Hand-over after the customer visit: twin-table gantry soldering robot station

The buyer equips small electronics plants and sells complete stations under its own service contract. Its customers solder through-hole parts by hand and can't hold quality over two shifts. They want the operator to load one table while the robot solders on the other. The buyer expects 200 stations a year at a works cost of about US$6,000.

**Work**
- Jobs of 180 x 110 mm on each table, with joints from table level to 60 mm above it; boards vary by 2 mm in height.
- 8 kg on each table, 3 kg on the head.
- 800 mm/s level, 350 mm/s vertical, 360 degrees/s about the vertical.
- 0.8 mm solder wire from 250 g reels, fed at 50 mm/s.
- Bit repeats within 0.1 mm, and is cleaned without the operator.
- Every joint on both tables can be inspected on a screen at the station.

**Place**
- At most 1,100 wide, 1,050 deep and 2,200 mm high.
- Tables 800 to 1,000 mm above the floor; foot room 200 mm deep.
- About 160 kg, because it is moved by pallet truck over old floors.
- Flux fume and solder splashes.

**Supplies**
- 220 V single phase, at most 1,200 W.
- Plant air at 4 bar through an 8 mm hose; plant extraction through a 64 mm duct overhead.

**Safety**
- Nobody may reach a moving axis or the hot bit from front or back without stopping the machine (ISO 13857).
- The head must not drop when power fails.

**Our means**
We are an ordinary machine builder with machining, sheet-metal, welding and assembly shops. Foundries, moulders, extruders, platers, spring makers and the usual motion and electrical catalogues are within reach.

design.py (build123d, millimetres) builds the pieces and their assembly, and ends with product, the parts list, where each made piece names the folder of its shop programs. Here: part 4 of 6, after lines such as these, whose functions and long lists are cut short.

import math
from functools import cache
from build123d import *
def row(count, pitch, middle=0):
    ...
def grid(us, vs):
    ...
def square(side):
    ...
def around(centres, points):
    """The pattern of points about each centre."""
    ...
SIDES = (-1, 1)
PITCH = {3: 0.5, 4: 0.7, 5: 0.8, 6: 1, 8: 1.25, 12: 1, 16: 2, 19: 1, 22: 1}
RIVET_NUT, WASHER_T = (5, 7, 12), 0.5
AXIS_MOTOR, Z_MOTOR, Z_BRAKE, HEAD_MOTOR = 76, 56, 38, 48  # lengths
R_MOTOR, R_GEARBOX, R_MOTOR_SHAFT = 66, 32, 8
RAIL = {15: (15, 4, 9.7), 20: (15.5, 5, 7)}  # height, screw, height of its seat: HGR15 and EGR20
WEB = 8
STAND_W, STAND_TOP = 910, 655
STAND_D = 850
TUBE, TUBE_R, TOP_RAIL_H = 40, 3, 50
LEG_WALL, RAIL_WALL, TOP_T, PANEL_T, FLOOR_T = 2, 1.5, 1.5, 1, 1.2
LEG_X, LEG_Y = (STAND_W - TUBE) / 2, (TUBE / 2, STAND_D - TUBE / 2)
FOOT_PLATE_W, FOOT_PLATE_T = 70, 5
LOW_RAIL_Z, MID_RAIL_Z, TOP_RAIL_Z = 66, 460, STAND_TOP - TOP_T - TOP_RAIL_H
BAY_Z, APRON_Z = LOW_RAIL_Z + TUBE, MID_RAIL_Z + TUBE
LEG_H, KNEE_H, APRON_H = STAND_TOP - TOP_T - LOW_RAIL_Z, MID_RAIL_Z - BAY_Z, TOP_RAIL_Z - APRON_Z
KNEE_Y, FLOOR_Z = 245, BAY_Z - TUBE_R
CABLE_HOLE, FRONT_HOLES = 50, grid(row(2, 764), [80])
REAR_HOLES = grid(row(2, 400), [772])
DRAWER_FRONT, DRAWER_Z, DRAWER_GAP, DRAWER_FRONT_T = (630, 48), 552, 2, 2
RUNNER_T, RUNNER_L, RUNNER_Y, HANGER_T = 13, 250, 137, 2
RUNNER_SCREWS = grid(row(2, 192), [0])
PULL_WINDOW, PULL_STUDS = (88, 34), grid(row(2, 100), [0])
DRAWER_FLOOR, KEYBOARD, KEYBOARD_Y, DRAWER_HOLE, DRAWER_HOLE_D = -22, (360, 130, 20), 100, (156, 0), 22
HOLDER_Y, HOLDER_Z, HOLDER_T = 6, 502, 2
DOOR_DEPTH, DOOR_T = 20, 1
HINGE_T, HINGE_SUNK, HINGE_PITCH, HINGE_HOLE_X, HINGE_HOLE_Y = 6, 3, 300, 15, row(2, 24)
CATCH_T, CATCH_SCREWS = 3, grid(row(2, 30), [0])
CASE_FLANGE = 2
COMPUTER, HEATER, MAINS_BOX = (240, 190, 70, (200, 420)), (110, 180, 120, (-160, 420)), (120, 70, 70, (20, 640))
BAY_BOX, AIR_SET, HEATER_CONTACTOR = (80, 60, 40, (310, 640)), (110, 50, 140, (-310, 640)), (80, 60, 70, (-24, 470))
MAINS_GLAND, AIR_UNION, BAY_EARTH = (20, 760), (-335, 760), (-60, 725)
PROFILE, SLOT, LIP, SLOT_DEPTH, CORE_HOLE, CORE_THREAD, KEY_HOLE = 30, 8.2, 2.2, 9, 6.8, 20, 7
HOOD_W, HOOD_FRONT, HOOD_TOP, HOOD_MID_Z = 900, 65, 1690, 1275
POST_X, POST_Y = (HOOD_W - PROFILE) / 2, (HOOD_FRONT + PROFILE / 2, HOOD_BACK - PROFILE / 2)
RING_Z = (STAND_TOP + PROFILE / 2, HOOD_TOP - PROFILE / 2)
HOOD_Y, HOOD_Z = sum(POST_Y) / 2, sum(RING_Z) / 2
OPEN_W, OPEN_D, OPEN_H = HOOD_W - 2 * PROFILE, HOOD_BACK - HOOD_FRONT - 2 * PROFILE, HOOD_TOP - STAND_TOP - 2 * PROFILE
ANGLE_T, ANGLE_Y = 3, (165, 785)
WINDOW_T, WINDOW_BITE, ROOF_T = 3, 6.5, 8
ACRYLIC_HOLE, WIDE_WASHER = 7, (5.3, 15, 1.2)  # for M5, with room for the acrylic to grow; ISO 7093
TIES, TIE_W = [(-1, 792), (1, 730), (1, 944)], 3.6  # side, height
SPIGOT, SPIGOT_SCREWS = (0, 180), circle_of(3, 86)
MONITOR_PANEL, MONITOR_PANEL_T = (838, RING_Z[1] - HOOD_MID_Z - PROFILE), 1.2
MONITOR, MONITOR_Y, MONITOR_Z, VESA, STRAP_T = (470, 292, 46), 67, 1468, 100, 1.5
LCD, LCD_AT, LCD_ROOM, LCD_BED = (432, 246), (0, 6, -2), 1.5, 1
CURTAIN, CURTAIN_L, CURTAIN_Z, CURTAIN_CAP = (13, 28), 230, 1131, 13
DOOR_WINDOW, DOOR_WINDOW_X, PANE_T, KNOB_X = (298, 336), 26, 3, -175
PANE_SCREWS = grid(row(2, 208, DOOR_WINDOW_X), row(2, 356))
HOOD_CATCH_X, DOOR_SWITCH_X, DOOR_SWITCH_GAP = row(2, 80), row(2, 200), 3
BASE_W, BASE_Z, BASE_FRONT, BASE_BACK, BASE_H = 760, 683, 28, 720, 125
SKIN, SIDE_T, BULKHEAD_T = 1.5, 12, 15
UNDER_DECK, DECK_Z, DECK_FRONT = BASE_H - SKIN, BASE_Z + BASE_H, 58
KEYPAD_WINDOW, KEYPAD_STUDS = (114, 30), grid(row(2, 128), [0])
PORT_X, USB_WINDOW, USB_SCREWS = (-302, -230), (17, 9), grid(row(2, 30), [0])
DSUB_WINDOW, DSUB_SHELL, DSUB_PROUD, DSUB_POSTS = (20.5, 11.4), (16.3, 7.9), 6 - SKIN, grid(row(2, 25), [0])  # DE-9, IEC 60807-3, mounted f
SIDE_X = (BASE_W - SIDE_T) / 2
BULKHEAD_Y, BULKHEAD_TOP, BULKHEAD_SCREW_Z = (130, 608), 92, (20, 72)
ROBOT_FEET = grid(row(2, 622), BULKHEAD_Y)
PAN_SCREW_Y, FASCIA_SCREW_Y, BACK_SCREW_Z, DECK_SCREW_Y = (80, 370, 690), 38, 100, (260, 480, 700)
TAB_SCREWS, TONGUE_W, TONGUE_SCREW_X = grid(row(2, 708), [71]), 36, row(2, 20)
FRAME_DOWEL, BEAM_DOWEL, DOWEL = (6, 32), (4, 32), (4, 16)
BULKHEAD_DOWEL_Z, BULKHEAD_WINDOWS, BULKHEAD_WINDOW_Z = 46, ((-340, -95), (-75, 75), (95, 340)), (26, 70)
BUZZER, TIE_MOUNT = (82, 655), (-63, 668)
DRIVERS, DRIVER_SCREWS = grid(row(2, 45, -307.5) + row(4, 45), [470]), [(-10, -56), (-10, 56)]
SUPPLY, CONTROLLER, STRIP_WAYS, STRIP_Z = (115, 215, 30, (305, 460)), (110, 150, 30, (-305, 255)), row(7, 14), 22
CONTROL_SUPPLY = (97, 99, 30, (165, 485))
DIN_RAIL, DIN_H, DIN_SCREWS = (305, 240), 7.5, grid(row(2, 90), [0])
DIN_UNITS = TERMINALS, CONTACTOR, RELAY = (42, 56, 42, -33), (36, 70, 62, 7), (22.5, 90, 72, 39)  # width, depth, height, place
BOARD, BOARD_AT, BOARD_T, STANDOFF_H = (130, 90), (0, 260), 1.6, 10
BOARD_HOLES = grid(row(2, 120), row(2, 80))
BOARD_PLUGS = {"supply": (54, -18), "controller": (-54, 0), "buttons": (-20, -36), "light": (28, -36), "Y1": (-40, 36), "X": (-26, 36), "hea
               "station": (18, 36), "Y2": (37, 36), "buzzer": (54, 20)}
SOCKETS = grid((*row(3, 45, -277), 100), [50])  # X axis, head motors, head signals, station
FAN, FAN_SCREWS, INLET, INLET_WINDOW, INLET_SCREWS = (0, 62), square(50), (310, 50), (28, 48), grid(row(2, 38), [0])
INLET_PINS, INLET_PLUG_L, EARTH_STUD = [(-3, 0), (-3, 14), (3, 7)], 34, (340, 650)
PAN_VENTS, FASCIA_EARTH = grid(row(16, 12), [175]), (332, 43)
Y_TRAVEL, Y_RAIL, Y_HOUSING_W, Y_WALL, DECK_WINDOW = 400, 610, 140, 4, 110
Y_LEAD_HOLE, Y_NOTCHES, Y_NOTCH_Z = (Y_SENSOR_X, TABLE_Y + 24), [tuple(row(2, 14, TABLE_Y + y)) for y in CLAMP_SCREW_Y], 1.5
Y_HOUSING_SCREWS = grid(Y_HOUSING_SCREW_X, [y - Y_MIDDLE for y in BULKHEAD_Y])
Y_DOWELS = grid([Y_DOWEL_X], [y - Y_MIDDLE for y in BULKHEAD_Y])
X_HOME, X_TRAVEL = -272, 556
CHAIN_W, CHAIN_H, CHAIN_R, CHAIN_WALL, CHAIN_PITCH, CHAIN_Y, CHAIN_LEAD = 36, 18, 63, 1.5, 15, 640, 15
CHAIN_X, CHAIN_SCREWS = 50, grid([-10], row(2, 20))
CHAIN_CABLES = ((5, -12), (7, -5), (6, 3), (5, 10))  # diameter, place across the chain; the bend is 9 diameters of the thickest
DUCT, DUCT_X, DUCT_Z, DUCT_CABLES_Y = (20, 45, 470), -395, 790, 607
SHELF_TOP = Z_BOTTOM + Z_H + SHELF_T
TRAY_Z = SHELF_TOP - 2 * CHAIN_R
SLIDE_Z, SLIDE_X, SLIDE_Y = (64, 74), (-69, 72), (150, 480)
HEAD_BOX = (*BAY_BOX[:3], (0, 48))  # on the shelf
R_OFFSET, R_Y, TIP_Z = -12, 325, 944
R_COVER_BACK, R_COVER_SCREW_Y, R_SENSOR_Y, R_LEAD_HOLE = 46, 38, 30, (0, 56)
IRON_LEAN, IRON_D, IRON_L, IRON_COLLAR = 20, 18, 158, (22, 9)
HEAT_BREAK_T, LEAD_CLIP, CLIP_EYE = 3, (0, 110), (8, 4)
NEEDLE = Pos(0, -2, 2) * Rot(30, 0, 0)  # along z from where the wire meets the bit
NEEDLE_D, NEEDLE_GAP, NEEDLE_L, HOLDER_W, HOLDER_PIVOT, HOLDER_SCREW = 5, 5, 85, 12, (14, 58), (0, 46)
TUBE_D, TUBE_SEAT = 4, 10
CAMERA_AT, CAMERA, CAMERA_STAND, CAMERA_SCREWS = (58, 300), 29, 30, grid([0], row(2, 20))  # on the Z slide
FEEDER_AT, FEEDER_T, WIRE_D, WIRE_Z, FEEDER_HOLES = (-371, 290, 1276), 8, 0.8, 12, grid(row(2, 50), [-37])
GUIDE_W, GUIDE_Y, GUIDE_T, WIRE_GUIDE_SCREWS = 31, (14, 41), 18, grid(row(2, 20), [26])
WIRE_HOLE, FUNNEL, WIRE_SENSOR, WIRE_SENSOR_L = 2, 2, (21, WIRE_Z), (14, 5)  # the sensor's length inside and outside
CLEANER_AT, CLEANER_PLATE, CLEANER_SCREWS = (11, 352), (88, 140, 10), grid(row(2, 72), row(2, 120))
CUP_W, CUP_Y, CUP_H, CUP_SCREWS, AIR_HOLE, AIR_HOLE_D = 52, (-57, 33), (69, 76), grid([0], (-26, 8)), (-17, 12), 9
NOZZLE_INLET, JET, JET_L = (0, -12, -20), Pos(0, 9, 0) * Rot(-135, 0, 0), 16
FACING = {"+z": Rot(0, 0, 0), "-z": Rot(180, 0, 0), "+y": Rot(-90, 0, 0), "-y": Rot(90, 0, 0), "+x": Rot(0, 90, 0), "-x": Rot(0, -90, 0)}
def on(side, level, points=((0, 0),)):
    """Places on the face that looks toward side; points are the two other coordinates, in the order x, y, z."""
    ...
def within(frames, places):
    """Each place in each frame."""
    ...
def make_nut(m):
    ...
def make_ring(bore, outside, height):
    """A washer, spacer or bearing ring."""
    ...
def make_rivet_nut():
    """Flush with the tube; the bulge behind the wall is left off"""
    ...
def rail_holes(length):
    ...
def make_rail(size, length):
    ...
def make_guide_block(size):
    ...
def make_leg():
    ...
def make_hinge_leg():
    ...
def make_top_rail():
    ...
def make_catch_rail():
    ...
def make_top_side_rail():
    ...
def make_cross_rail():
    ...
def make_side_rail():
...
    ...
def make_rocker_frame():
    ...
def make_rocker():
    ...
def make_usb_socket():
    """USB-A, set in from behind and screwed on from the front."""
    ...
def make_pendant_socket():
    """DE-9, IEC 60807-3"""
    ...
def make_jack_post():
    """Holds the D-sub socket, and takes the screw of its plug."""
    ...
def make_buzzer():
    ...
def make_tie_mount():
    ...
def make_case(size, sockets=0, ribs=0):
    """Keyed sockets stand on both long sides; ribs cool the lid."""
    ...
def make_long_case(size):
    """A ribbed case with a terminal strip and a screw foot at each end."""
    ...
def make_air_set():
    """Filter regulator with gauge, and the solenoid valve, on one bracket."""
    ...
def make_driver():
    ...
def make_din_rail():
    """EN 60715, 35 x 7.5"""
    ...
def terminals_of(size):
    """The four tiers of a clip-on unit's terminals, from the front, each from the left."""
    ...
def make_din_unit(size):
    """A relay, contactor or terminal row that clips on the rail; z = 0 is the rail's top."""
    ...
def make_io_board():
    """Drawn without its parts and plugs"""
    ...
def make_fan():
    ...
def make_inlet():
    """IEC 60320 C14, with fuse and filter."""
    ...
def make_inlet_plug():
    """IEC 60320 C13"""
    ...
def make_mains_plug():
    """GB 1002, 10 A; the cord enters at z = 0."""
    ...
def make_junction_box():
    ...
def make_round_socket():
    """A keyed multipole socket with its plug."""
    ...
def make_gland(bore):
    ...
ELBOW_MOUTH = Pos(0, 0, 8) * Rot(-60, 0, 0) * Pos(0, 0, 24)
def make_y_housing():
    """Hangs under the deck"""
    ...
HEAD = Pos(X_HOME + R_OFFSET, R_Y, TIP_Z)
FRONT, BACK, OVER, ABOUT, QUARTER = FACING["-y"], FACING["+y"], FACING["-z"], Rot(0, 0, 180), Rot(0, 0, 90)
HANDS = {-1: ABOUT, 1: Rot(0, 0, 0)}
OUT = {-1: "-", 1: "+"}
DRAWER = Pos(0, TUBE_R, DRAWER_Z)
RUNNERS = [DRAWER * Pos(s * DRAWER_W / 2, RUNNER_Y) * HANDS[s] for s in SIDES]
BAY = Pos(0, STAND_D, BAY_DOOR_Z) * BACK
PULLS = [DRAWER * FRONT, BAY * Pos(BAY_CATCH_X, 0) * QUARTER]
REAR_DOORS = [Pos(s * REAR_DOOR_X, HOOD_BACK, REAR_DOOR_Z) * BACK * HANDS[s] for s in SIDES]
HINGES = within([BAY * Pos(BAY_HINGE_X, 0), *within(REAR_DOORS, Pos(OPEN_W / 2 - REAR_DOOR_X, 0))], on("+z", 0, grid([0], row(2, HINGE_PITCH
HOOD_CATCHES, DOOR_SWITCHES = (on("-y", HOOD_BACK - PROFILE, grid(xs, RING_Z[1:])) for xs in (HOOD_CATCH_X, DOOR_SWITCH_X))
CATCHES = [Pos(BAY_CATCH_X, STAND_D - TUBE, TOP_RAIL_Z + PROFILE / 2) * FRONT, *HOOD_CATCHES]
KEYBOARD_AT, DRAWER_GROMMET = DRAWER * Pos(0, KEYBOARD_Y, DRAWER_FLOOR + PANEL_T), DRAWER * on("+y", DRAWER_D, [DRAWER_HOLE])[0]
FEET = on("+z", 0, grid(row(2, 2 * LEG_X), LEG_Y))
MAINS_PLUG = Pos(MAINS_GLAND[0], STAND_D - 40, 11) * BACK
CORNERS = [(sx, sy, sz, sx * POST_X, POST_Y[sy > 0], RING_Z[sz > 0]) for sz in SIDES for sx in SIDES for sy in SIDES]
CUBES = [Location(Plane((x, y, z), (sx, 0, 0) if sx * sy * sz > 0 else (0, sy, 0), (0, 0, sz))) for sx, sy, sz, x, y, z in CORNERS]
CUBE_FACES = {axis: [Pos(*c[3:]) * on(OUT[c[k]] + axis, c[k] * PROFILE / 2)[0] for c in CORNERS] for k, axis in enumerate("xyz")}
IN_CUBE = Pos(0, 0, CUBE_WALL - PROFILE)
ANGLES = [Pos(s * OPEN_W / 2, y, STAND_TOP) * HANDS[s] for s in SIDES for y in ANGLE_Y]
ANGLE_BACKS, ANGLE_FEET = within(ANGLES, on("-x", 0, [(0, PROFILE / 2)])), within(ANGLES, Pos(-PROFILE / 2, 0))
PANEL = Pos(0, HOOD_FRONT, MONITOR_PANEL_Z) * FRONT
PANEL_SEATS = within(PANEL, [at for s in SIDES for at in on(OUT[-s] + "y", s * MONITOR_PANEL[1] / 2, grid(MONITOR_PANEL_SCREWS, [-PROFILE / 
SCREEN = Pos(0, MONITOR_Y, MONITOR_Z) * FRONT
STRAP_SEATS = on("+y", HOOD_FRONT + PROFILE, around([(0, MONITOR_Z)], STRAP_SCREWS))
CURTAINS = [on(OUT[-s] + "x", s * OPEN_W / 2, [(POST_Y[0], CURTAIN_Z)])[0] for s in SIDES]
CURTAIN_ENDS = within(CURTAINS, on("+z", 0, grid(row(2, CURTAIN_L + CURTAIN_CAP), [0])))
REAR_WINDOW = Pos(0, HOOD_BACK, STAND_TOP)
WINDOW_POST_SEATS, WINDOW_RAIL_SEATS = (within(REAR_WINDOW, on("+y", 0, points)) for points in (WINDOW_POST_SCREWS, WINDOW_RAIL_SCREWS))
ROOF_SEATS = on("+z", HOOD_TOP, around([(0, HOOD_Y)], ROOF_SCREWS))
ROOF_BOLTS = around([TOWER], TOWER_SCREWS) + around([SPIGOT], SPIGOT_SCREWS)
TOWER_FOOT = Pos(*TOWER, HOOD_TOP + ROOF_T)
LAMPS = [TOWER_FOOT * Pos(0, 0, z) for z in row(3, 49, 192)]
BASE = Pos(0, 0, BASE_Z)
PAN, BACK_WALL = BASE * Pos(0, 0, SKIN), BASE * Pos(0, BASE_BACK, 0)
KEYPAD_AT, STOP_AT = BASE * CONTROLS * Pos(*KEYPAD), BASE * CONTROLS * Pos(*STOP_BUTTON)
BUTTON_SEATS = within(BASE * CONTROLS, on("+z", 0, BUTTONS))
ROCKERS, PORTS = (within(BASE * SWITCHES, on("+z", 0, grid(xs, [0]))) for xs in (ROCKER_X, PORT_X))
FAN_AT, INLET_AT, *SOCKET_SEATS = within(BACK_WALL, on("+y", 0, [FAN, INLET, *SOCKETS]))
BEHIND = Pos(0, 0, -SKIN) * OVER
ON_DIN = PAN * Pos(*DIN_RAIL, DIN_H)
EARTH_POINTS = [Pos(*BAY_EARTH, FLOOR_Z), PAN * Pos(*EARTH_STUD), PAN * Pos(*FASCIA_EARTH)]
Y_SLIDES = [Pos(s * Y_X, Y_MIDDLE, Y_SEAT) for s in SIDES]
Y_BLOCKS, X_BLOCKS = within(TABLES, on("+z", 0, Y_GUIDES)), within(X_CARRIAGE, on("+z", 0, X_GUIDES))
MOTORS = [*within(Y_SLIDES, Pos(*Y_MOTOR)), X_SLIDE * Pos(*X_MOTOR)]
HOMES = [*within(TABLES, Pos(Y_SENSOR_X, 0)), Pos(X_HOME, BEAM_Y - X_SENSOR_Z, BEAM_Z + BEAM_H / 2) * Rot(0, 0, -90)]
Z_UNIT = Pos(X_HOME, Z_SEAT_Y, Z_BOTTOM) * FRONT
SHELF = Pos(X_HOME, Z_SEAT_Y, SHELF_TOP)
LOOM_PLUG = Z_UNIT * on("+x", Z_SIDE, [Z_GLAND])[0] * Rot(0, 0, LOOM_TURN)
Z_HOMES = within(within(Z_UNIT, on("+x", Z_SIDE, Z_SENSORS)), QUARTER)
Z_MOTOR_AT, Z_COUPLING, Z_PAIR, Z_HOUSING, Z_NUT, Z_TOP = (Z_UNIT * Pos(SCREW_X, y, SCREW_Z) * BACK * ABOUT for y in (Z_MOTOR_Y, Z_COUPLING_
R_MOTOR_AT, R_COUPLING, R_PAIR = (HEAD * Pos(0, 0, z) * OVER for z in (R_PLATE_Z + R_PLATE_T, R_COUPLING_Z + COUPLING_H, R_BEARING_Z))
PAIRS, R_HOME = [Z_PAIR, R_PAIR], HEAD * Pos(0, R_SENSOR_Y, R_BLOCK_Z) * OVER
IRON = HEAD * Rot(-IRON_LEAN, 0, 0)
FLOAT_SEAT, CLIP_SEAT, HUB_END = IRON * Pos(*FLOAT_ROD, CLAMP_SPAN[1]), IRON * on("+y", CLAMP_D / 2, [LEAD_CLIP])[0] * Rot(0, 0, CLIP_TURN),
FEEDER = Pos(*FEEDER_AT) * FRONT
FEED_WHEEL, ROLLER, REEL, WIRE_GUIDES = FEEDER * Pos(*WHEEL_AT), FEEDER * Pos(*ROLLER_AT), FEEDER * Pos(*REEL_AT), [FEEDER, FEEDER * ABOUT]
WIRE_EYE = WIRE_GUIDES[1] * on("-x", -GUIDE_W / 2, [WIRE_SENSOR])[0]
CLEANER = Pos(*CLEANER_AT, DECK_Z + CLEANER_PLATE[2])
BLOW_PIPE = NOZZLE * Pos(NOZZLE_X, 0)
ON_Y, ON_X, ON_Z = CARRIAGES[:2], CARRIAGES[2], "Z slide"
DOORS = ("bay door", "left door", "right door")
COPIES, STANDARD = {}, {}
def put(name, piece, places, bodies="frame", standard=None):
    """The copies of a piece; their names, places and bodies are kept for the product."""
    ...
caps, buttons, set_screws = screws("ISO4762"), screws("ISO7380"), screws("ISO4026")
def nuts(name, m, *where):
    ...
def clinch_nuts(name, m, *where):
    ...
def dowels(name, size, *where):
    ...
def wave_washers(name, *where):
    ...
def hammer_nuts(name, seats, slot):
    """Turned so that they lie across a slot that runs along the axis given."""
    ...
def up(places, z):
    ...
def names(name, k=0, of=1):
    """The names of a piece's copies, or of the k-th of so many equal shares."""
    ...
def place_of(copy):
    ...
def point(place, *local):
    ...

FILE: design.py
def way(place, side="+z"):
    return [round(v, 6) + 0.0 for v in (place * FACING[side]).z_axis.direction]


def fit(*items, k=0, of=1):
    """Steps of assembly. An item is a piece or a copy, or several joined by " + ", and may add the side of its own that it comes from, and how far."""
    steps = []
    for item in items:
        what, side, travel = (item, "+z", 60) if isinstance(item, str) else (*item, 60)[:3]
        shares = [names(name, k, of) if name in COPIES else [name] for name in what.split(" + ")]
        ways = {}
        for together in zip(*shares):
            ways.setdefault(tuple(way(place_of(together[0]), side)), []).extend(together)
        steps += [{"put": copies, "from": list(direction), "travel": travel} for direction, copies in ways.items()]
    return steps


def turn_in(*pieces):
    """Hammer nuts drop into their slot and turn a quarter."""
    return [{"put": [copy], "from": way(place), "travel": 12, "turn": {"at": point(place), "axis": way(place), "angle": 90}} for name in pieces for copy, place, _ in COPIES[name]]


def aside(group, direction, travel, steps):
    """A group that is built aside and then put in."""
    return [{"group": group, "steps": [{"put": steps[0]["put"]}, *steps[1:]]}, {"put": ["@" + group], "from": direction, "travel": travel}]


def each(a, b, how):
    """Joins the copies of a, in equal shares, to those of b."""
    firsts, seconds = (v if isinstance(v, list) else names(v) for v in (a, b))
    return [[copy, seconds[k * len(seconds) // len(firsts)], how] for k, copy in enumerate(firsts)]


def tapped(m, places, depth, male=False):
    return [{"male": male, "d": m, "pitch": PITCH[m], "from": point(place), "to": point(place, 0, 0, -depth)} for place in places]


def stud(m, top, length, points=((0, 0),)):
    return tapped(m, on("+z", top, points), length, True)


def bought(what, material, finish, grams=None, threads=None, **more):
    return {key: value for key, value in dict(bought=what, material=material, finish=finish, grams=grams, threads=threads, **more).items() if value is not None}


def made(material, finish, *pieces, **more):
    return {name: {"folder": name.lower().replace(" ", "_"), "material": material, "finish": finish, **more} for name in pieces}


def joint(name, kind, fixed, moving, place, side="+z", **more):
    return {"name": name, "type": kind, "on": fixed, "moves": moving, "at": point(place), "axis": way(place, side), **more}


# ======== Cables

BEND = 3.8  # radius, in diameters


def at(place, *local):
    return tuple(point(place, *local))


def cable(d, finish, *runs):
    """Each run is a body and the corners along which the cable is laid on it, (x, y, z) or (x, y, z, radius); between two runs it hangs free.
    A corner may also be a dict of the coordinates that change."""
    through = []
    for body, *given in runs:
        corners, radii = [], []
        for corner in given:
            if isinstance(corner, dict):
                corner = [corner.get(axis, before) for axis, before in zip("xyz", corners[-1])]
            corners.append(Vector(*corner[:3]))
            radii.append(corner[3] if len(corner) > 3 else BEND * d)
        ways = [(b - a).normalized() for a, b in zip(corners, corners[1:])]
        stops = [(corners[0], ways[0])]
        for corner, radius, before, after in zip(corners[1:], radii[1:], ways, ways[1:]):
            reach = radius * math.tan(math.radians(before.get_angle(after)) / 2)
            stops += [(corner - before * reach, before), (corner + after * reach, after)] if reach > 0.3 else []
        through += [[body, [round(v, 1) for v in p], [round(v, 3) + 0.0 for v in along]] for p, along in [*stops, (corners[-1], ways[-1])]]
    return {"d": d, "finish": finish, "through": through}


def lead(d, *corners, finish="black rubber"):
    return cable(d, finish, ("frame", *corners))


def sockets_of(size, count, floor):
    """The mouths of a case's sockets: the front row and the rear row, from the left."""
    _, depth, _, (x, y) = size
    return [[at(floor, x + u, y + side * (depth / 2 + 6), 16) for u in row(count, 22)] for side in SIDES]


def into(end, **corner):
    """The last corner, which differs from the end in the coordinates given, and the end."""
    return tuple(corner.get(axis, v) for axis, v in zip("xyz", end)), end


def strips_of(size):
    """The ways of a long case's terminal strips: the front one and the rear one, from the left."""
    _, depth, _, (x, y) = size
    return [[at(PAN, x + u, y + side * (depth / 2 + 6), STRIP_Z) for u in STRIP_WAYS] for side in SIDES]


def base_cables():
    (supply, supply_rear), (low, low_mains), (control, control_rear) = (strips_of(size) for size in (SUPPLY, CONTROL_SUPPLY, CONTROLLER))
    plug = {name: at(BASE * Pos(*BOARD_AT), *spot, STANDOFF_H + BOARD_T) for name, spot in BOARD_PLUGS.items()}
    (row_in, *_, row_out), (switched, *_, contactor), (relay_front, reset, brake, relay) = (
        [[at(ON_DIN * Pos(size[3], 0), *spot) for spot in tier] for tier in terminals_of(size)] for size in DIN_UNITS)
    power, signal, motor = ([at(PAN * Pos(*driver), 8, y, z) for driver in DRIVERS] for y, z in ((-60, 42), (-60, 64), (60, 42)))
    *buttons_left, reset_button, button_right = BUTTON_SEATS
    x_axis, head, head_signals, station = (lambda u, v, seat=seat: at(seat, u, v, -14) for seat in SOCKET_SEATS)
    earth, red, grey = "green plastic", "red plastic", "grey rubber"
    return [
        lead(5, at(INLET_AT, -4, 0, -40), dict(y=585), (222, 520, 750), dict(y=200), (292, 110, 720), *into(at(ROCKERS[1], -6, 0, -22), y=70)),
        lead(5, at(ROCKERS[1], 6, 0, -22), dict(y=70), (304, 110, 720), (232, 200, 720), (232, 280, supply[0][2]), *into(supply[0], y=315)),
        lead(2.5, at(INLET_AT, 8, 12, -40), dict(y=EARTH_STUD[1]), *into(at(EARTH_POINTS[1], -5, 0, 1.5), x=INLET[0] + 8), finish=earth),
        lead(2.5, at(EARTH_POINTS[1], 0, -5, 1.5), dict(y=632), (319, 632, 716), dict(y=596), *into(supply_rear[4], y=580), finish=earth),
        lead(2.5, at(EARTH_POINTS[2], 0, 5, 1.5), dict(y=70), dict(y=110, z=730), dict(y=145), dict(x=362, y=180), dict(y=550), dict(x=332, y=590), dict(y=685),
             *into(at(EARTH_POINTS[1], 0, 5, 1.5), y=685), finish=earth),
        lead(5, supply[3], dict(y=322), (contactor[1][0], 312, 765), *into(contactor[1], z=765), finish=red),
        lead(5, switched[1], dict(z=756), *into(row_in[0], z=756), finish=red),
        lead(5, supply_rear[0], dict(y=594), dict(x=low_mains[6][0]), low_mains[6]),
        lead(2.5, at(EARTH_POINTS[1], 5, 0, 1.5), dict(x=358), dict(z=724), dict(y=626), dict(x=low_mains[5][0]), dict(y=590), *into(low_mains[5], y=562), finish=earth),
        lead(3.5, low[6], dict(y=410), dict(z=758), dict(x=relay[1][0]), *into(relay[1], z=758), finish=red),
        lead(3.5, low[2], dict(y=380), dict(y=340, z=720), dict(y=plug["supply"][1]), *into(plug["supply"], z=720), finish=red),
        lead(3, low[0], dict(y=412), dict(x=96), dict(y=578), (15, 578, 717.5), at(FAN_AT, 15, 27.5, -SKIN - 20)),
        lead(3, relay[0], dict(z=758), *into(contactor[2], z=758)),
        lead(4, at(STOP_AT, 0, 0, -38), at(STOP_AT, 0, 0, -62), dict(y=160), (relay_front[1][0], 170, 760), *into(relay_front[1], z=760)),
        lead(2.4, at(reset_button, 0, 0, -26), at(reset_button, 0, 0, -60), dict(y=148), dict(x=reset[1][0]), dict(z=782), *into(reset[1], z=782)),
        lead(2.4, brake[0], dict(z=782), dict(y=310), (290, 330, 769), dict(x=-245), dict(y=545), (-274, 590, 733), *into(head(-4, -5), y=650), finish=red),
        lead(4, relay[2], dict(z=766), dict(y=540), dict(x=106), (106, 590, 733), station(6, 0), finish=grey),
        lead(2.4, relay_front[0], dict(z=770), dict(y=158), dict(x=control[5][0]), *into(control[5], y=158), finish=grey),
        lead(3, control[0], dict(y=158), dict(z=771), dict(y=556), dict(x=114), (114, 590, 733), dict(y=630, z=741), *into(station(0, -7), y=670), finish=grey),
        *[lead(3.5, source, dict(z=737), dict(y=374 + 4 * k), dict(x=200, z=end[2]), *into(end, y=374 + 4 * k), finish=red) for k, (source, end) in enumerate(zip(row_out, power))],
        *[lead(3, source, dict(y=346), dict(y=366, z=end[2]), *into(end, y=398), finish=grey) for source, end in zip(control_rear, signal[:2])],
        *[lead(3, source, dict(y=y), (-180, y, end[2]), *into(end, y=y), finish=grey) for source, end, y in zip(control_rear[3:], signal[2:], row(4, -5, 357.5))],
        lead(4.5, motor[0], dict(y=625), *into(x_axis(0, 3), y=685)), lead(4.5, motor[1], dict(y=625), *into(head(-5, 3), y=685)),
        *[lead(4.5, source, dict(y=y), dict(x=x), dict(y=625), *into(end, y=685)) for source, x, y, end in zip(motor[2:4], (-268, -258), (552, 562), (head(2, 6), head(6, -2)))],
        *[lead(5, motor[4 + k], dict(y=y), dict(x=x), *into(at(MOTORS[k], 34.5, 0, 7 - WEB - AXIS_MOTOR), x=x)) for k, (x, y) in enumerate(((-58, 578), (280, 568)))],
        lead(5, plug["controller"], dict(z=722), dict(x=-170), (-170, 150, control[6][2]), *into(control[6], y=150), finish=grey),
        lead(3, at(KEYPAD_AT, -40, -8, -12), at(KEYPAD_AT, -40, -8, -75), (control[4][0], 110, 730), dict(y=142), *into(control[4], y=165), finish=grey),
        *[lead(4, at(port, 0, 0, -18), dict(y=66), (end[0], 104, 724), dict(y=142), *into(end, y=165), finish=grey) for port, end in zip(PORTS, control[2:4])],
        *[lead(2.4, at(seat, 0, 0, -26), at(seat, 0, 0, -56 - 4 * k), dict(x=x), dict(y=plug["buttons"][1]), dict(z=plug["buttons"][2]))
          for k, (seat, x) in enumerate(zip([*buttons_left, button_right], row(5, 2.5, plug["buttons"][0])))],
        lead(3, at(ROCKERS[0], 0, 0, -22), dict(y=75), (plug["light"][0], 75, 720), *into(plug["light"], z=720)),
        *[lead(3, at(home, 0, 9, 4), at(slide, *Y_LEAD_HOLE, 4), dict(z=735), dict(x=end[0]), *into(end, z=735)) for home, slide, end in zip(HOMES, Y_SLIDES, (plug["Y1"], plug["Y2"]))],
        lead(3, (*BUZZER, DECK_Z - 20), dict(z=747), dict(x=plug["buzzer"][0]), dict(y=590), dict(y=550, z=780), *into(plug["buzzer"], z=780)),
        lead(5, plug["head"], dict(z=766), dict(y=548), dict(x=SOCKETS[2][0]), *into(head_signals(0, 0), y=592), finish=grey),
        lead(3, plug["X"], dict(z=766), dict(y=538), dict(x=SOCKETS[0][0]), *into(x_axis(0, -5), y=585), finish=grey),
        lead(5, plug["station"], dict(z=766), dict(y=440), dict(x=SOCKETS[3][0]), *into(station(0, 0), y=520), finish=grey)]


def station_cables():
    floor = Pos(0, 0, FLOOR_Z)
    (computer_front, computer), (heater_front, heater), (mains, mains_rear), (bay, bay_rear), (_, cut_out) = (
        sockets_of(*case_, floor) for case_ in ((COMPUTER, 5), (HEATER, 2), (MAINS_BOX, 3), (BAY_BOX, 3), (HEATER_CONTACTOR, 3)))
    bay_top, (left_switch, right_switch) = floor * Pos(*BAY_BOX[3], BAY_BOX[2] + 4), within(DOOR_SWITCHES, Pos(0, -31, CATCH_T))
    x_axis, head, head_signals, station = (lambda u, seat=seat: at(seat, u, 0, 26) for seat in SOCKET_SEATS)
    air, (left, right) = floor * Pos(*AIR_SET[3]), (at(cap, 0, 0, 0)[:2] for cap in up(CURTAINS, CURTAIN[0] / 2))
    under_curtain, tube_z = CURTAIN_Z - CURTAIN_L / 2 - CURTAIN_CAP, DECK_Z + 6.5

    def by_chain(k, end, *corners, finish="black rubber"):
        """On from the corners up the duct, along the tray, through the chain and into the head box."""
        d, across = CHAIN_CABLES[k]
        y, low, high, bend = CHAIN_Y + across, TRAY_Z + CHAIN_H / 2, SHELF_TOP + CHAIN_H / 2, CHAIN_X + CHAIN_LEAD + CHAIN_R
        fixed = (dict(x=DUCT_X), dict(y=DUCT_CABLES_Y + across), dict(z=low), dict(x=-350), dict(x=-250, y=y), (bend, y, low, CHAIN_R - 0.5), (bend, y, high, CHAIN_R - 0.5),
                 dict(x=bend - CHAIN_R - 1))
        return cable(d, finish, ("frame", *corners, *fixed), (ON_X, (X_HOME + CHAIN_X + 11, y, high), dict(x=end[0]), end))

    head_box = sockets_of(HEAD_BOX, 3, SHELF)[1]
    return [
        lead(11, (*left, under_curtain), (-409, 84, 900), dict(z=715), (-396, 82, 660), dict(z=550), dict(y=572), dict(z=240), dict(x=bay[0][0]), *into(bay[0], y=552)),
        # The monitor's and the tower's cables pass behind the curtain's bar, whose back keeps them out of the beams
        lead(9, at(SCREEN, 160, -60, -32), (399, 104, 1408), dict(z=1150), (412, 100, under_curtain), (413, 84, 950), dict(z=735), (380, 84, 660), dict(z=545), dict(y=560),
             dict(z=computer[4][2]), *into(computer[4], y=560)),
        lead(5, at(TOWER_FOOT), dict(z=1150), (412, 108, under_curtain), (413, 92, 950), dict(z=735), (380, 92, 660), dict(z=562), dict(y=572), dict(z=bay[2][2]), *into(bay[2], y=572)),
        lead(5, (*right, under_curtain), (413.5, 74, 985), (405, 74, 960), dict(z=735), (380, 72, 665), dict(z=535), dict(y=535), dict(z=200), (bay[1][0], 535, 200), dict(z=135), *into(bay[1], y=585)),
        lead(4, at(air, 30, 5, 85), dict(y=700), dict(x=-186, y=780), dict(z=tube_z), (TIE_MOUNT[0], 760, tube_z), dict(y=470), at(CLEANER, AIR_HOLE[0], 75, AIR_HOLE[1]),
             dict(y=262), (21, 262, 850), *into(at(BLOW_PIPE, *NOZZLE_INLET), z=875), finish="#2f7fb8 plastic"),
        # Behind the robot and in the bay
        by_chain(0, at(Pos(*head_box[2]), 5, 0, 0), head_signals(0), dict(y=802), dict(x=-340, z=720), finish="grey rubber"),
        by_chain(1, at(Pos(*head_box[2]), -4, 0, 0), head(0), dict(y=790)),
        by_chain(2, head_box[1], heater[0], dict(y=764), (-208, 764, 500), dict(z=745)),
        by_chain(3, head_box[0], computer[1], dict(y=545), dict(z=250), (-196, 774, 500), dict(z=754), finish="grey rubber"),
        lead(5, x_axis(-3), dict(y=775), (DUCT_X - 4, 775, 705), dict(y=589), dict(z=1290), *into(at(MOTORS[2], 34.5, 0, 7 - WEB - AXIS_MOTOR), z=1290)),
        lead(3, x_axis(4), dict(y=782), (DUCT_X + 4, 782, 696), dict(y=584), dict(z=1440), dict(y=at(HOMES[2])[1]), *into(at(HOMES[2], 0, -9, 3), x=-330), finish="grey rubber"),
        lead(8, station(0), dict(y=782), dict(x=200), dict(z=260), *into(bay_rear[0], y=740), finish="grey rubber"),
        lead(8, at(floor * Pos(*MAINS_BOX[3]), 0, MAINS_BOX[1] / 2, 50), dict(y=MAINS_GLAND[1]), dict(z=11), at(MAINS_PLUG)),
        lead(2.5, mains_rear[0], dict(y=BAY_EARTH[1]), dict(x=-20), *into(at(EARTH_POINTS[0], 5, 0, 1.5), x=-38), finish="green plastic"),
        lead(6, mains[2], dict(y=565), *into(computer[0], y=565)), lead(6, mains[0], cut_out[2]), lead(6, cut_out[0], dict(y=550), *into(heater[1], y=550)),
        lead(3, at(bay_top, -4, 0, 0), dict(z=168), (cut_out[1][0], 560, 188), dict(z=cut_out[1][2]), cut_out[1]),
        lead(4, heater_front[1], dict(y=298), *into(computer_front[0], y=298), finish="grey rubber"),
        cable(3, "black rubber", ("drawer", at(KEYBOARD_AT, DRAWER_HOLE[0], KEYBOARD[1] / 2, 8), dict(y=195), at(DRAWER_GROMMET, 0, 0, -30), at(DRAWER_GROMMET, 0, 0, 15)),
              ("frame", (computer_front[2][0], 420, 300), dict(z=230), dict(y=300), *into(computer_front[2], y=300))),
        lead(3, at(left_switch), dict(y=798), *into(at(right_switch, -8, 0, 0), y=798)),
        lead(3, at(right_switch, 8, 0, 0), dict(y=798), dict(x=380), dict(x=412, y=810), dict(z=695), dict(x=250), (212, 782, 695), dict(z=320), *into(at(bay_top, 4, 0, 0), z=250)),
        lead(6, mains_rear[2], dict(y=720), (192, 762, 135), dict(z=678), (INLET[0], 798, 678), *into(at(INLET_AT, 0, 7, INLET_PLUG_L), y=798)),
        lead(5, bay_rear[1], dict(y=700), dict(z=185), (computer[3][0], 545, 185), *into(computer[3], y=545), finish="grey rubber"),
        lead(3, bay_rear[2], dict(y=715), dict(z=215), dict(x=-220), *into(at(air, 45, -8, 85), x=-220)),
        lead(8, at(air, -25, 18, 85), *into(at(floor, *AIR_UNION, 22), z=at(air, 0, 0, 85)[2]), finish="#2f7fb8 plastic")]


def head_cables():
    box, clip = sockets_of(HEAD_BOX, 3, SHELF)[0], CLIP_SEAT * Pos(CLIP_EYE[0], 0, CLIP_EYE[1])

    def from_box(d, k, shift, *corners, finish="black rubber", then=()):
        """An arch over the shelf takes up the Z stroke."""
        x, y, z = box[k]
        return cable(d, finish, (ON_X, (x + shift, y, z), dict(y=y - 26), dict(z=z + 30)), (ON_Z, (x + shift, 350, z + 80), dict(z=1400), *corners), *then)

    return [
        cable(13, "black rubber", (ON_X, at(SHELF * Pos(*HEAD_BOX[3]), 0, 0, HEAD_BOX[2] + 4), dict(z=1545), (-195, 462, 1545), dict(z=1279), (-194, 441, 1222), (-188, 438, 1164), (-176, 420, 1075),
                                   (*at(LOOM_PLUG * ELBOW_MOUTH, 0, 0, 23), 40), at(LOOM_PLUG * ELBOW_MOUTH))),
        from_box(6, 0, 4, (-348, 380, 1345), dict(z=1230), (-338, 350, 1165), (-385, 350, 1085, 70), (-376, 355, 1042),
                 then=[("iron", (-342, 364, 1004), (*at(clip, 0, 52, 0), 36), (*at(clip, 0, -12, 0), 19), (-268, 387, 1062, 19), (-231, 382, 1086, 19), (-253, 384, 1111, 19),
                        (*at(IRON, 0, 0, IRON_L + 20), 19), at(IRON, 0, 0, IRON_L))]),
        # The feed tube's slack lets the needle make half a turn each way
        cable(TUBE_D, "#c9d2cf plastic", (ON_Z, at(FEEDER, 0, -GUIDE_Y[1] - 10, WIRE_Z), (-373, 280, 1168, 55), (-406, 312, 1117, 30), (-392, 230, 1102, 30), (-348, 233, 1096)),
              ("iron", (-318, 240, 1089), (*at(HEAD * NEEDLE, 0, 0, NEEDLE_L + 60), 40), at(HEAD * NEEDLE, 0, 0, NEEDLE_L - TUBE_SEAT))),
        from_box(2, 0, -8, at(FEEDER, 20, 85, -26), at(FEEDER, 24, -12, -26), at(FEEDER, 33, -39, -22), at(FEEDER, 32, -39, 8), at(WIRE_EYE, 0, 0, 13), at(WIRE_EYE, 0, 0, WIRE_SENSOR_L[1])),
        cable(WIRE_D, "tin", (ON_Z, at(REEL, -24, 0, WIRE_Z), at(FEEDER, 0, -GUIDE_Y[1] - 10, WIRE_Z))),
        from_box(4, 0, -4, *into(at(FEED_WHEEL, 0, 27, 7 - FEEDER_T - HEAD_MOTOR), z=1350)),
        from_box(4, 1, -4, (-284, 385, 1330), *into(at(R_MOTOR_AT, 0, -27, 7 - R_MOTOR), y=385)),
        from_box(3, 1, 4, (-274, 381, 1330), dict(z=1245), at(HEAD, *R_LEAD_HOLE, 280), *into(at(R_HOME, 0, -9, 4.5), y=R_Y + R_LEAD_HOLE[1])),
        from_box(5, 2, -5, *into(at(Z_UNIT * Pos(*CAMERA_AT), 0, 21, SLIDE_Z[1] + CAMERA_STAND + CAMERA / 2), z=1345), finish="grey rubber"),
        *[cable(2.4, "black rubber", (ON_X, (box[2][0] + 2 + 4 * k, *box[2][1:]), dict(y=472 + 4 * k), dict(x=at(home, 0, 0, 4.5)[0]), *into(at(home, 0, -9, 4.5), y=472 + 4 * k)))
          for k, home in enumerate(Z_HOMES[::-1])],
        cable(3, "black rubber", (ON_X, at(LOOM_PLUG, 0, -6, -7), dict(x=-296), *into(at(Z_MOTOR_AT, 34.5, 0, 7 - Z_MOTOR), x=-296))),
        cable(2.4, "black rubber", (ON_X, at(LOOM_PLUG, 0, 0, -7), dict(x=-284), *into(at(Z_MOTOR_AT, 25, 0, -Z_MOTOR - 12), x=-284)))]


if __name__ == "__main__":
    upright = Rot(0, 90, 0) * Pos(0, 0, -TUBE / 2)
    leg_z, panel_x = LOW_RAIL_Z + LEG_H / 2, STAND_W / 2 - TUBE_R
    assembly = Compound(children=[
        *put("Stand top", make_stand_top(), Pos(0, 0, STAND_TOP)),  # Stand top
        *put("Foot plate", make_foot_plate(), [Pos(s * LEG_X, STAND_D / 2, LOW_RAIL_Z) * HANDS[s] for s in SIDES]),  # Foot plate
        *put("Leg", make_leg(), [Pos(s * LEG_X, LEG_Y[k], leg_z) * Rot(0, 0, 180 * k - 90) * upright for s, k in ((-1, 0), (-1, 1), (1, 0))]),  # Leg
        *put("Hinge leg", make_hinge_leg(), Pos(LEG_X, LEG_Y[1], leg_z) * upright),  # Hinge leg
        *put("Side rail", make_side_rail(), [Pos(s * LEG_X, STAND_D / 2, z) * QUARTER for z in (LOW_RAIL_Z, MID_RAIL_Z) for s in SIDES]),  # Side rail
        *put("Knee post", make_knee_post(), [Pos(s * LEG_X, KNEE_Y + TUBE / 2, BAY_Z + KNEE_H / 2) * QUARTER * upright for s in SIDES]),  # Knee post
        *put("Top side rail", make_top_side_rail(), [Pos(s * LEG_X, STAND_D / 2, TOP_RAIL_Z) * QUARTER for s in SIDES]),  # Top side rail
        *put("Cross rail", make_cross_rail(), [Pos(0, y, z) for y, z in ((LEG_Y[0], MID_RAIL_Z), (LEG_Y[1], LOW_RAIL_Z), *grid([KNEE_Y + TUBE / 2], (LOW_RAIL_Z, MID_RAIL_Z)))]),  # Cross rail
        *put("Top rail", make_top_rail(), [Pos(0, y, TOP_RAIL_Z) for y in (LEG_Y[0], BULKHEAD_Y[0], BULKHEAD_Y[1])]),  # Top rail

        *put("Catch rail", make_catch_rail(), Pos(0, LEG_Y[1], TOP_RAIL_Z)),  # Catch rail
        *put("Apron", make_apron(), Pos(0, TUBE_R, APRON_Z) * FRONT),  # Apron
        *put("Knee panel", make_knee_panel(), Pos(0, KNEE_Y + TUBE_R, BAY_Z) * FRONT),  # Knee panel
        *put("Knee lining", make_knee_lining(), [Pos(s * LEG_X + f * (panel_x - LEG_X), (KNEE_Y + TUBE) / 2, BAY_Z) * Rot(0, 0, 90 * f) * FRONT for s in SIDES for f in SIDES]),  # Knee lining
        *put("Side panel", make_side_panel(), [Pos(s * panel_x, (KNEE_Y + STAND_D) / 2, BAY_Z) * Rot(0, 0, 90 * s) * FRONT for s in SIDES]),  # Side panel
        *put("Upper side panel", make_upper_side_panel(), [Pos(s * panel_x, STAND_D / 2, APRON_Z) * Rot(0, 0, 90 * s) * FRONT for s in SIDES]),  # Upper side panel
        *put("Bay floor", make_bay_floor(), Pos(0, KNEE_Y + TUBE, FLOOR_Z)),  # Bay floor
        *put("Drawer hanger", make_drawer_hanger(), within(RUNNERS, Pos(RUNNER_T + HANGER_T / 2, 0))),  # Drawer hanger
        *put("Pendant holder", make_pendant_holder(), Pos(-STAND_W / 2, HOLDER_Y, HOLDER_Z)),  # Pendant holder
        *put("Grommet", make_grommet(CABLE_HOLE, TOP_T), on("+z", STAND_TOP, FRONT_HOLES + REAR_HOLES)),  # Grommet
        *put("Weld nut", make_nut(16), up(FEET, LOW_RAIL_Z)),  # Weld nut
        *put("Levelling foot", make_levelling_foot(), FEET),  # Levelling foot
        *put("Foot pad", make_foot_pad(), FEET),  # Foot pad
        *nuts("Foot lock nut", 16, within(up(FEET, LOW_RAIL_Z - FOOT_PLATE_T), OVER)),  # Foot lock nut
        *put("Drawer pan", make_drawer_pan(), DRAWER, "drawer"),  # Drawer pan
        *put("Drawer front", make_drawer_front(), DRAWER * FRONT, "drawer"),  # Drawer front
        *put("Pull", make_pull(), PULLS, ("drawer", "bay door")),  # Pull
        *put("Pull shell", make_pull_shell(), PULLS, ("drawer", "bay door")),  # Pull shell
        *nuts("Pull nut", 4, [pull * at for pull, t in zip(PULLS, (DRAWER_FRONT_T, DOOR_T)) for at in on("-z", -t, PULL_STUDS)], ("drawer", "bay door")),  # Pull nut
        *put("Runner channel", make_runner_channel(), RUNNERS),  # Runner channel
        *put("Runner bar", make_runner_bar(), RUNNERS, "drawer"),  # Runner bar
        *buttons("Hanger screw", 4, 6, within(RUNNERS, on("+x", RUNNER_T + HANGER_T, RUNNER_SCREWS))),  # Hanger screw
        *buttons("Drawer screw", 4, 6, within(RUNNERS, on("-x", -PANEL_T, RUNNER_SCREWS)), "drawer"),  # Drawer screw
        *put("Keyboard", make_keyboard(), KEYBOARD_AT, "drawer"),  # Keyboard
        *put("Drawer grommet", make_grommet(DRAWER_HOLE_D, PANEL_T), DRAWER_GROMMET, "drawer"),  # Drawer grommet
        *put("Computer", make_case(COMPUTER, 5, 16), Pos(*COMPUTER[3], FLOOR_Z)),  # Computer
        *put("Heater controller", make_case(HEATER, 2, 6), Pos(*HEATER[3], FLOOR_Z)),  # Heater controller
        *put("Heater contactor", make_case(HEATER_CONTACTOR, 3), Pos(*HEATER_CONTACTOR[3], FLOOR_Z)),  # Heater contactor
        *put("Mains box", make_case(MAINS_BOX, 3), Pos(*MAINS_BOX[3], FLOOR_Z)),  # Mains box
        *put("Junction box", make_junction_box(), [Pos(*BAY_BOX[3], FLOOR_Z), SHELF * Pos(*HEAD_BOX[3])], ("frame", ON_X)),  # Junction box
        *put("Air set", make_air_set(), Pos(*AIR_SET[3], FLOOR_Z)),  # Air set
        *buttons("Bay screw", 4, 8, on("+z", FLOOR_Z + CASE_FLANGE, BAY_SCREWS)),  # Bay screw
        *clinch_nuts("Bay clinch nut", 4, on("-z", FLOOR_Z - FLOOR_T, BAY_SCREWS + [BAY_EARTH])),  # Bay clinch nut
        *put("Gland", make_gland(9), Pos(*MAINS_GLAND, FLOOR_Z)),  # Gland
        *put("Air union", make_gland(8), Pos(*AIR_UNION, FLOOR_Z)),  # Air union
        *put("Gland nut", make_nut(22), on("-z", FLOOR_Z - FLOOR_T, [MAINS_GLAND, AIR_UNION])),  # Gland nut

        *put("Bay door", make_bay_door(), BAY, DOORS[0]),  # Bay door
        *put("Rear door", make_rear_door(), REAR_DOORS, DOORS[1:]),  # Rear door
        *put("Door pane", make_door_pane(), REAR_DOORS, DOORS[1:]),  # Door pane
        *wave_washers("Pane washer", within(REAR_DOORS, on("+z", PANE_T, PANE_SCREWS)), DOORS[1:]),  # Pane washer
        *buttons("Pane screw", 4, 8, within(REAR_DOORS, on("+z", PANE_T + WASHER_T, PANE_SCREWS)), DOORS[1:]),  # Pane screw
        *clinch_nuts("Door clinch nut", 4, within(REAR_DOORS, on("-z", -DOOR_T, PANE_SCREWS + [(KNOB_X, 0)])), DOORS[1:]),  # Door clinch nut
        *put("Door knob", make_knob(), within(REAR_DOORS, Pos(KNOB_X, 0)), DOORS[1:]),  # Door knob
        *put("Frame leaf", make_hinge_leaf(1), HINGES),  # Frame leaf
        *put("Door leaf", make_hinge_leaf(-1), HINGES, DOORS),  # Door leaf
        *buttons("Frame leaf screw", 5, 10, within(HINGES, on("+z", HINGE_T - HINGE_SUNK, grid([HINGE_HOLE_X], HINGE_HOLE_Y)))),  # Frame leaf screw
        *buttons("Door leaf screw", 5, 8, within(HINGES, on("+z", HINGE_T - HINGE_SUNK, grid([-HINGE_HOLE_X], HINGE_HOLE_Y))), DOORS),  # Door leaf screw
        *clinch_nuts("Hinge clinch nut", 5, within(HINGES, on("-z", -DOOR_T, grid([-HINGE_HOLE_X], HINGE_HOLE_Y))), DOORS),  # Hinge clinch nut
        *hammer_nuts("Hinge hammer nut", within(HINGES[2:], on("+z", 0, grid([HINGE_HOLE_X], HINGE_HOLE_Y))), Axis.Z),  # Hinge hammer nut
        *put("Rivet nut", make_rivet_nut(), within(HINGES[:2], on("+z", 0, grid([HINGE_HOLE_X], HINGE_HOLE_Y))) + within(CATCHES[0], on("+z", 0, CATCH_SCREWS))),  # Rivet nut
        *put("Bay catch", make_catch(TUBE - DOOR_T), CATCHES[0]),  # Bay catch
        *put("Hood catch", make_catch(PROFILE - DOOR_T), HOOD_CATCHES),  # Hood catch
        *buttons("Catch screw", 5, 10, within(CATCHES, on("+z", CATCH_T, CATCH_SCREWS))),  # Catch screw
        *hammer_nuts("Catch hammer nut", within(HOOD_CATCHES, on("+z", 0, CATCH_SCREWS)), Axis.X),  # Catch hammer nut
        *put("Door switch", make_catch(PROFILE - DOOR_T - DOOR_SWITCH_GAP), DOOR_SWITCHES),  # Door switch
        *buttons("Door switch screw", 5, 10, within(DOOR_SWITCHES, on("+z", CATCH_T, CATCH_SCREWS))),  # Door switch screw
        *hammer_nuts("Switch hammer nut", within(DOOR_SWITCHES, on("+z", 0, CATCH_SCREWS)), Axis.X),  # Switch hammer nut

        *put("Front post", make_front_post(), [Pos(s * POST_X, POST_Y[0], HOOD_Z) for s in SIDES]),  # Front post
        *put("Rear post", make_rear_post(), [Pos(s * POST_X, POST_Y[1], HOOD_Z) for s in SIDES]),  # Rear post
        *put("Hood cross rail", make_hood_cross_rail(), on("+x", 0, [(POST_Y[1], RING_Z[0]), (POST_Y[0], HOOD_MID_Z), *grid(POST_Y, RING_Z[1:])])),  # Hood cross rail
        *put("Hood side rail", make_hood_side_rail(), on("+y", HOOD_Y, [(s * POST_X, z) for z in RING_Z for s in SIDES])),  # Hood side rail
        *put("Corner cube", make_corner_cube(), CUBES),  # Corner cube
        *put("Cube cap", make_cube_cap(), CUBE_FACES["x"] + CUBE_FACES["y"]),  # Cube cap
        *buttons("Side rail screw", 8, 20, within(CUBE_FACES["y"], IN_CUBE)),  # Side rail screw
        *buttons("Cross rail screw", 8, 20, within([face for face, corner in zip(CUBE_FACES["x"], CORNERS) if corner[1:3] != (-1, -1)], IN_CUBE)),  # Cross rail screw
        *buttons("Post screw", 8, 20, within(CUBE_FACES["z"], IN_CUBE)),  # Post screw
        *buttons("Middle rail screw", 8, 20, [on(OUT[s] + "x", s * (OPEN_W / 2 + LIP), [(POST_Y[0], HOOD_MID_Z)])[0] for s in SIDES]),  # Middle rail screw
        *put("Post slot cover", make_slot_cover(OPEN_H - 0.5), [Pos(s * POST_X, POST_Y[0], HOOD_Z) for s in SIDES]),  # Post slot cover
        *put("Rail slot cover", make_slot_cover(OPEN_W - 0.5), on("+x", 0, grid(POST_Y[:1], (HOOD_MID_Z, RING_Z[1])))),  # Rail slot cover
        *put("Side window", make_side_window(), [Pos(s * POST_X, HOOD_Y, HOOD_Z) for s in SIDES]),  # Side window
        *put("Upright gasket", make_gasket(OPEN_H), [Pos(s * POST_X, HOOD_Y + e * OPEN_D / 2, HOOD_Z) * HANDS[e] for s in SIDES for e in SIDES]),  # Upright gasket
        *put("Level gasket", make_gasket(OPEN_D), [Pos(s * POST_X, HOOD_Y, HOOD_Z + e * OPEN_H / 2) * Rot(90 * e, 0, 0) for s in SIDES for e in SIDES]),  # Level gasket
        *put("Rear window", make_rear_window(), REAR_WINDOW),  # Rear window
        *put("Window washer", make_ring(*WIDE_WASHER), up(WINDOW_POST_SEATS + WINDOW_RAIL_SEATS, WINDOW_T)),  # Window washer
        *buttons("Window screw", 5, 10, up(WINDOW_POST_SEATS + WINDOW_RAIL_SEATS, WINDOW_T + WIDE_WASHER[2])),  # Window screw
        *hammer_nuts("Post hammer nut", WINDOW_POST_SEATS, Axis.Z),  # Post hammer nut
        *hammer_nuts("Rail hammer nut", WINDOW_RAIL_SEATS, Axis.X),  # Rail hammer nut
        *put("Hood angle", make_hood_angle(), ANGLES),  # Hood angle
        *buttons("Angle screw", 5, 10, up(ANGLE_BACKS + ANGLE_FEET, ANGLE_T)),  # Angle screw
        *hammer_nuts("Angle hammer nut", ANGLE_BACKS, Axis.Y),  # Angle hammer nut
        *clinch_nuts("Top clinch nut", 5, within(ANGLE_FEET, on("-z", -TOP_T))),  # Top clinch nut
        *put("Monitor panel", make_monitor_panel(), PANEL),  # Monitor panel
        *buttons("Panel screw", 5, 8, up(PANEL_SEATS, MONITOR_PANEL_T)),  # Panel screw
        *hammer_nuts("Front hammer nut", PANEL_SEATS + STRAP_SEATS, Axis.X),  # Front hammer nut
        *put("Monitor", make_monitor(), SCREEN),  # Monitor
        *put("Monitor screen", make_screen(), SCREEN * Pos(*LCD_AT)),  # Monitor screen
        *put("Screen bed", make_screen_bed(), SCREEN * Pos(*LCD_AT)),  # Screen bed
        *put("Monitor strap", make_monitor_strap(), up(SCREEN, -MONITOR[2])),  # Monitor strap
        *buttons("Monitor screw", 4, 8, within(SCREEN, on("-z", -MONITOR[2] - STRAP_T, square(VESA)))),  # Monitor screw
        *buttons("Strap screw", 5, 8, up(STRAP_SEATS, STRAP_T)),  # Strap screw
        *put("Light curtain", make_curtain_bar(), CURTAINS),  # Light curtain
        *put("Curtain cap", make_curtain_cap(), CURTAIN_ENDS),  # Curtain cap
        *buttons("Curtain screw", 5, 10, up(CURTAIN_ENDS, 3)),  # Curtain screw
        *hammer_nuts("Curtain hammer nut", CURTAIN_ENDS, Axis.Z),  # Curtain hammer nut
        *put("Cable tie", make_cable_tie((-41, PROFILE / 2), (-PROFILE / 2 - 0.5, PROFILE / 2), 2), [Pos(s * POST_X, POST_Y[0], z) * Rot(0, 90 - 90 * s, 0) for s, z in TIES]),  # Cable tie
        *put("Roof", make_roof(), Pos(0, HOOD_Y, HOOD_TOP)),  # Roof
        *put("Roof washer", make_ring(*WIDE_WASHER), up(ROOF_SEATS, ROOF_T)),  # Roof washer
        *buttons("Roof screw", 5, 16, up(ROOF_SEATS, ROOF_T + WIDE_WASHER[2])),  # Roof screw
        *hammer_nuts("Roof hammer nut", ROOF_SEATS, Axis.Y),  # Roof hammer nut
        *put("Tower foot", make_tower_foot(), TOWER_FOOT),  # Tower foot
        *put("Tower pole", make_ring(15, 18, 20), up(TOWER_FOOT, 80)),  # Tower pole
        *put("Tower body", make_tower_body(), up(TOWER_FOOT, 100)),  # Tower body
        *put("Green lamp", make_tower_lens(), LAMPS[0]),  # Green lamp
        *put("Amber lamp", make_tower_lens(), LAMPS[1]),  # Amber lamp
        *put("Red lamp", make_tower_lens(), LAMPS[2]),  # Red lamp
        *put("Tower collar", make_ring(10, 50, 10), up(LAMPS[:2], 39)),  # Tower collar
        *put("Tower cap", make_tower_cap(), up(LAMPS[2], 39)),  # Tower cap
        *put("Roof spigot", make_spigot(), Pos(*SPIGOT, HOOD_TOP + ROOF_T)),  # Roof spigot
        *wave_washers("Roof bolt washer", on("-z", HOOD_TOP, ROOF_BOLTS)),  # Roof bolt washer
        *buttons("Roof bolt", 4, 16, on("-z", HOOD_TOP - WASHER_T, ROOF_BOLTS)),  # Roof bolt
        *nuts("Roof nut", 4, on("+z", HOOD_TOP + ROOF_T + 3, ROOF_BOLTS)),  # Roof nut

        *put("Base side", make_base_side(), [BASE * Pos(s * SIDE_X, 0) for s in SIDES]),  # Base side
        *put("Bulkhead", make_bulkhead(), [BASE * Pos(0, y) for y in BULKHEAD_Y]),  # Bulkhead
        *buttons("Bulkhead screw", 6, 25, [BASE * at for s in SIDES for at in on(OUT[s] + "x", s * BASE_W / 2, grid(BULKHEAD_Y, BULKHEAD_SCREW_Z))]),  # Bulkhead screw
        *dowels("Bulkhead dowel", FRAME_DOWEL, [BASE * at for s in SIDES for at in on(OUT[-s] + "x", s * BASE_W / 2, grid(BULKHEAD_Y, [BULKHEAD_DOWEL_Z]))]),  # Bulkhead dowel
        *put("Base pan", make_base_pan(), BASE),  # Base pan
        *buttons("Pan screw", 4, 10, within(BASE, on("-z", 0, grid(row(2, 2 * SIDE_X), PAN_SCREW_Y)) + on("+y", BASE_BACK, grid(row(2, 2 * SIDE_X), [BACK_SCREW_Z])))),  # Pan screw
        *clinch_nuts("Pan clinch nut", 4, within(BASE, on("-z", 0, PAN_NUTS + around([DIN_RAIL], DIN_SCREWS) + [EARTH_STUD]))),  # Pan clinch nut
        *put("Robot foot", make_robot_foot(), within(BASE, on("+z", 0, ROBOT_FEET))),  # Robot foot
        *put("Fascia", make_fascia(), BASE),  # Fascia
        *buttons("Fascia screw", 4, 10, within(BASE, on("-z", 0, grid(row(2, 2 * SIDE_X), [FASCIA_SCREW_Y])))),  # Fascia screw
        *clinch_nuts("Fascia clinch nut", 4, within(BASE, on("-z", UNDER_DECK - SKIN, TAB_SCREWS) + on("-z", 0, [FASCIA_EARTH]))),  # Fascia clinch nut
        *put("Push button", make_push_button(), BUTTON_SEATS[1:-1]),  # Push button
        *put("Start button", make_start_button(), [BUTTON_SEATS[0], BUTTON_SEATS[-1]]),  # Start button
        *put("Button nut", make_nut(19), within(BUTTON_SEATS, BEHIND)),  # Button nut
        *put("Emergency stop button", make_stop_button(), STOP_AT),  # Emergency stop button
        *put("Stop collar", make_stop_collar(), STOP_AT),  # Stop collar
        *put("Stop nut", make_nut(22), STOP_AT * BEHIND),  # Stop nut
        *put("Keypad", make_keypad(), KEYPAD_AT),  # Keypad
        *put("Keypad dome", make_key(), within(KEYPAD_AT, on("+z", 0.8, KEYS))),  # Keypad dome
        *put("Keypad display", make_display(), up(KEYPAD_AT, 0.8)),  # Keypad display
        *nuts("Keypad nut", 4, within(KEYPAD_AT, on("-z", -SKIN, KEYPAD_STUDS))),  # Keypad nut
        *put("Light switch", make_rocker_frame(), ROCKERS[0]),  # Light switch
        *put("Green rocker", make_rocker(), ROCKERS[0]),  # Green rocker
        *put("Mains switch", make_rocker_frame(), ROCKERS[1]),  # Mains switch
        *put("Red rocker", make_rocker(), ROCKERS[1]),  # Red rocker
        *put("Pendant socket", make_pendant_socket(), PORTS[0]),  # Pendant socket
        *put("Jack post", make_jack_post(), within(PORTS[0], on("+z", 0, DSUB_POSTS))),  # Jack post
        *put("USB socket", make_usb_socket(), PORTS[1]),  # USB socket
        *buttons("Socket screw", 3, 6, within(PORTS[1], on("+z", 0, USB_SCREWS))),  # Socket screw
        *put("Deck", make_deck(), Pos(0, 0, DECK_Z)),  # Deck
        *put("Side deck", make_side_deck(), [Pos(0, 0, DECK_Z - SKIN) * Rot(0, 180, 0), Pos(0, 0, DECK_Z)]),  # Side deck
        *buttons("Deck screw", 4, 10, on("+z", DECK_Z, DECK_SCREWS + SIDE_DECK_SCREWS)),  # Deck screw
        *clinch_nuts("Deck clinch nut", 4, on("-z", DECK_Z - SKIN, around([CLEANER_AT], CLEANER_SCREWS))),  # Deck clinch nut
        *put("Buzzer", make_buzzer(), Pos(*BUZZER, DECK_Z)),  # Buzzer
        *put("Buzzer nut", make_nut(22), Pos(*BUZZER, DECK_Z) * BEHIND),  # Buzzer nut
        *put("Tie mount", make_tie_mount(), Pos(*TIE_MOUNT, DECK_Z)),  # Tie mount
        *put("Motor driver", make_driver(), within(PAN, on("+z", 0, DRIVERS))),  # Motor driver
        *put("Power supply", make_long_case(SUPPLY), PAN * Pos(*SUPPLY[3])),  # Power supply
        *put("Control supply", make_long_case(CONTROL_SUPPLY), PAN * Pos(*CONTROL_SUPPLY[3])),  # Control supply
        *put("Motion controller", make_long_case(CONTROLLER), PAN * Pos(*CONTROLLER[3])),  # Motion controller
        *buttons("Case screw", 4, 8, within(PAN, on("+z", CASE_FLANGE, PAN_NUTS) + on("+z", 1, around([DIN_RAIL], DIN_SCREWS)))),  # Case screw
        *put("Earth star washer", make_ring(4.3, 8, WASHER_T), EARTH_POINTS),  # Earth star washer
        *put("Earth lug", make_ring(4.3, 10, 1), up(EARTH_POINTS, WASHER_T)),  # Earth lug
        *buttons("Earth screw", 4, 8, up(EARTH_POINTS, WASHER_T + 1)),  # Earth screw
        *put("DIN rail", make_din_rail(), PAN * Pos(*DIN_RAIL)),  # DIN rail
        *put("Terminal row", make_din_unit(TERMINALS), ON_DIN * Pos(TERMINALS[3], 0)),  # Terminal row
        *put("Contactor", make_din_unit(CONTACTOR), ON_DIN * Pos(CONTACTOR[3], 0)),  # Contactor
        *put("Safety relay", make_din_unit(RELAY), ON_DIN * Pos(RELAY[3], 0)),  # Safety relay
        *put("IO board", make_io_board(), BASE * Pos(*BOARD_AT, STANDOFF_H)),  # IO board
        *put("Standoff", make_ring(3, 4.2, STANDOFF_H), within(BASE * Pos(*BOARD_AT), on("+z", 0, BOARD_HOLES)), standard=f"STANDOFF M3x{STANDOFF_H}"),  # Standoff
        *buttons("Board screw", 3, 6, within(BASE * Pos(*BOARD_AT), on("+z", STANDOFF_H + BOARD_T, BOARD_HOLES))),  # Board screw
        *put("Fan", make_fan(), up(FAN_AT, -SKIN)),  # Fan
        *buttons("Fan screw", 4, 10, within(FAN_AT, on("+z", 0, FAN_SCREWS))),  # Fan screw
        *put("Mains inlet", make_inlet(), INLET_AT),  # Mains inlet
        *buttons("Inlet screw", 3, 6, within(INLET_AT, on("+z", 0, INLET_SCREWS))),  # Inlet screw
        *put("Inlet plug", make_inlet_plug(), INLET_AT),  # Inlet plug
        *put("Mains plug", make_mains_plug(), MAINS_PLUG),  # Mains plug
        *put("Round socket", make_round_socket(), SOCKET_SEATS),  # Round socket
        *put("Socket nut", make_nut(22), within(SOCKET_SEATS, BEHIND)),  # Socket nut

        *put("Y housing", make_y_housing(), Y_SLIDES),  # Y housing
        *put("Y rail", make_rail(20, Y_RAIL), Y_SLIDES),  # Y rail
        *caps("Y rail screw", 5, 14, within(Y_SLIDES, on("+z", RAIL[20][2], rail_holes(Y_RAIL)))),  # Y rail screw
        *caps("Y housing screw", 5, 16, within(Y_SLIDES, on("+z", 0, Y_HOUSING_SCREWS))),  # Y housing screw
        *dowels("Y housing dowel", DOWEL, within(Y_SLIDES, on("-z", 0, Y_DOWELS))),  # Y housing dowel
        *put("Y guide block", make_guide_block(20), Y_BLOCKS, ON_Y),  # Y guide block
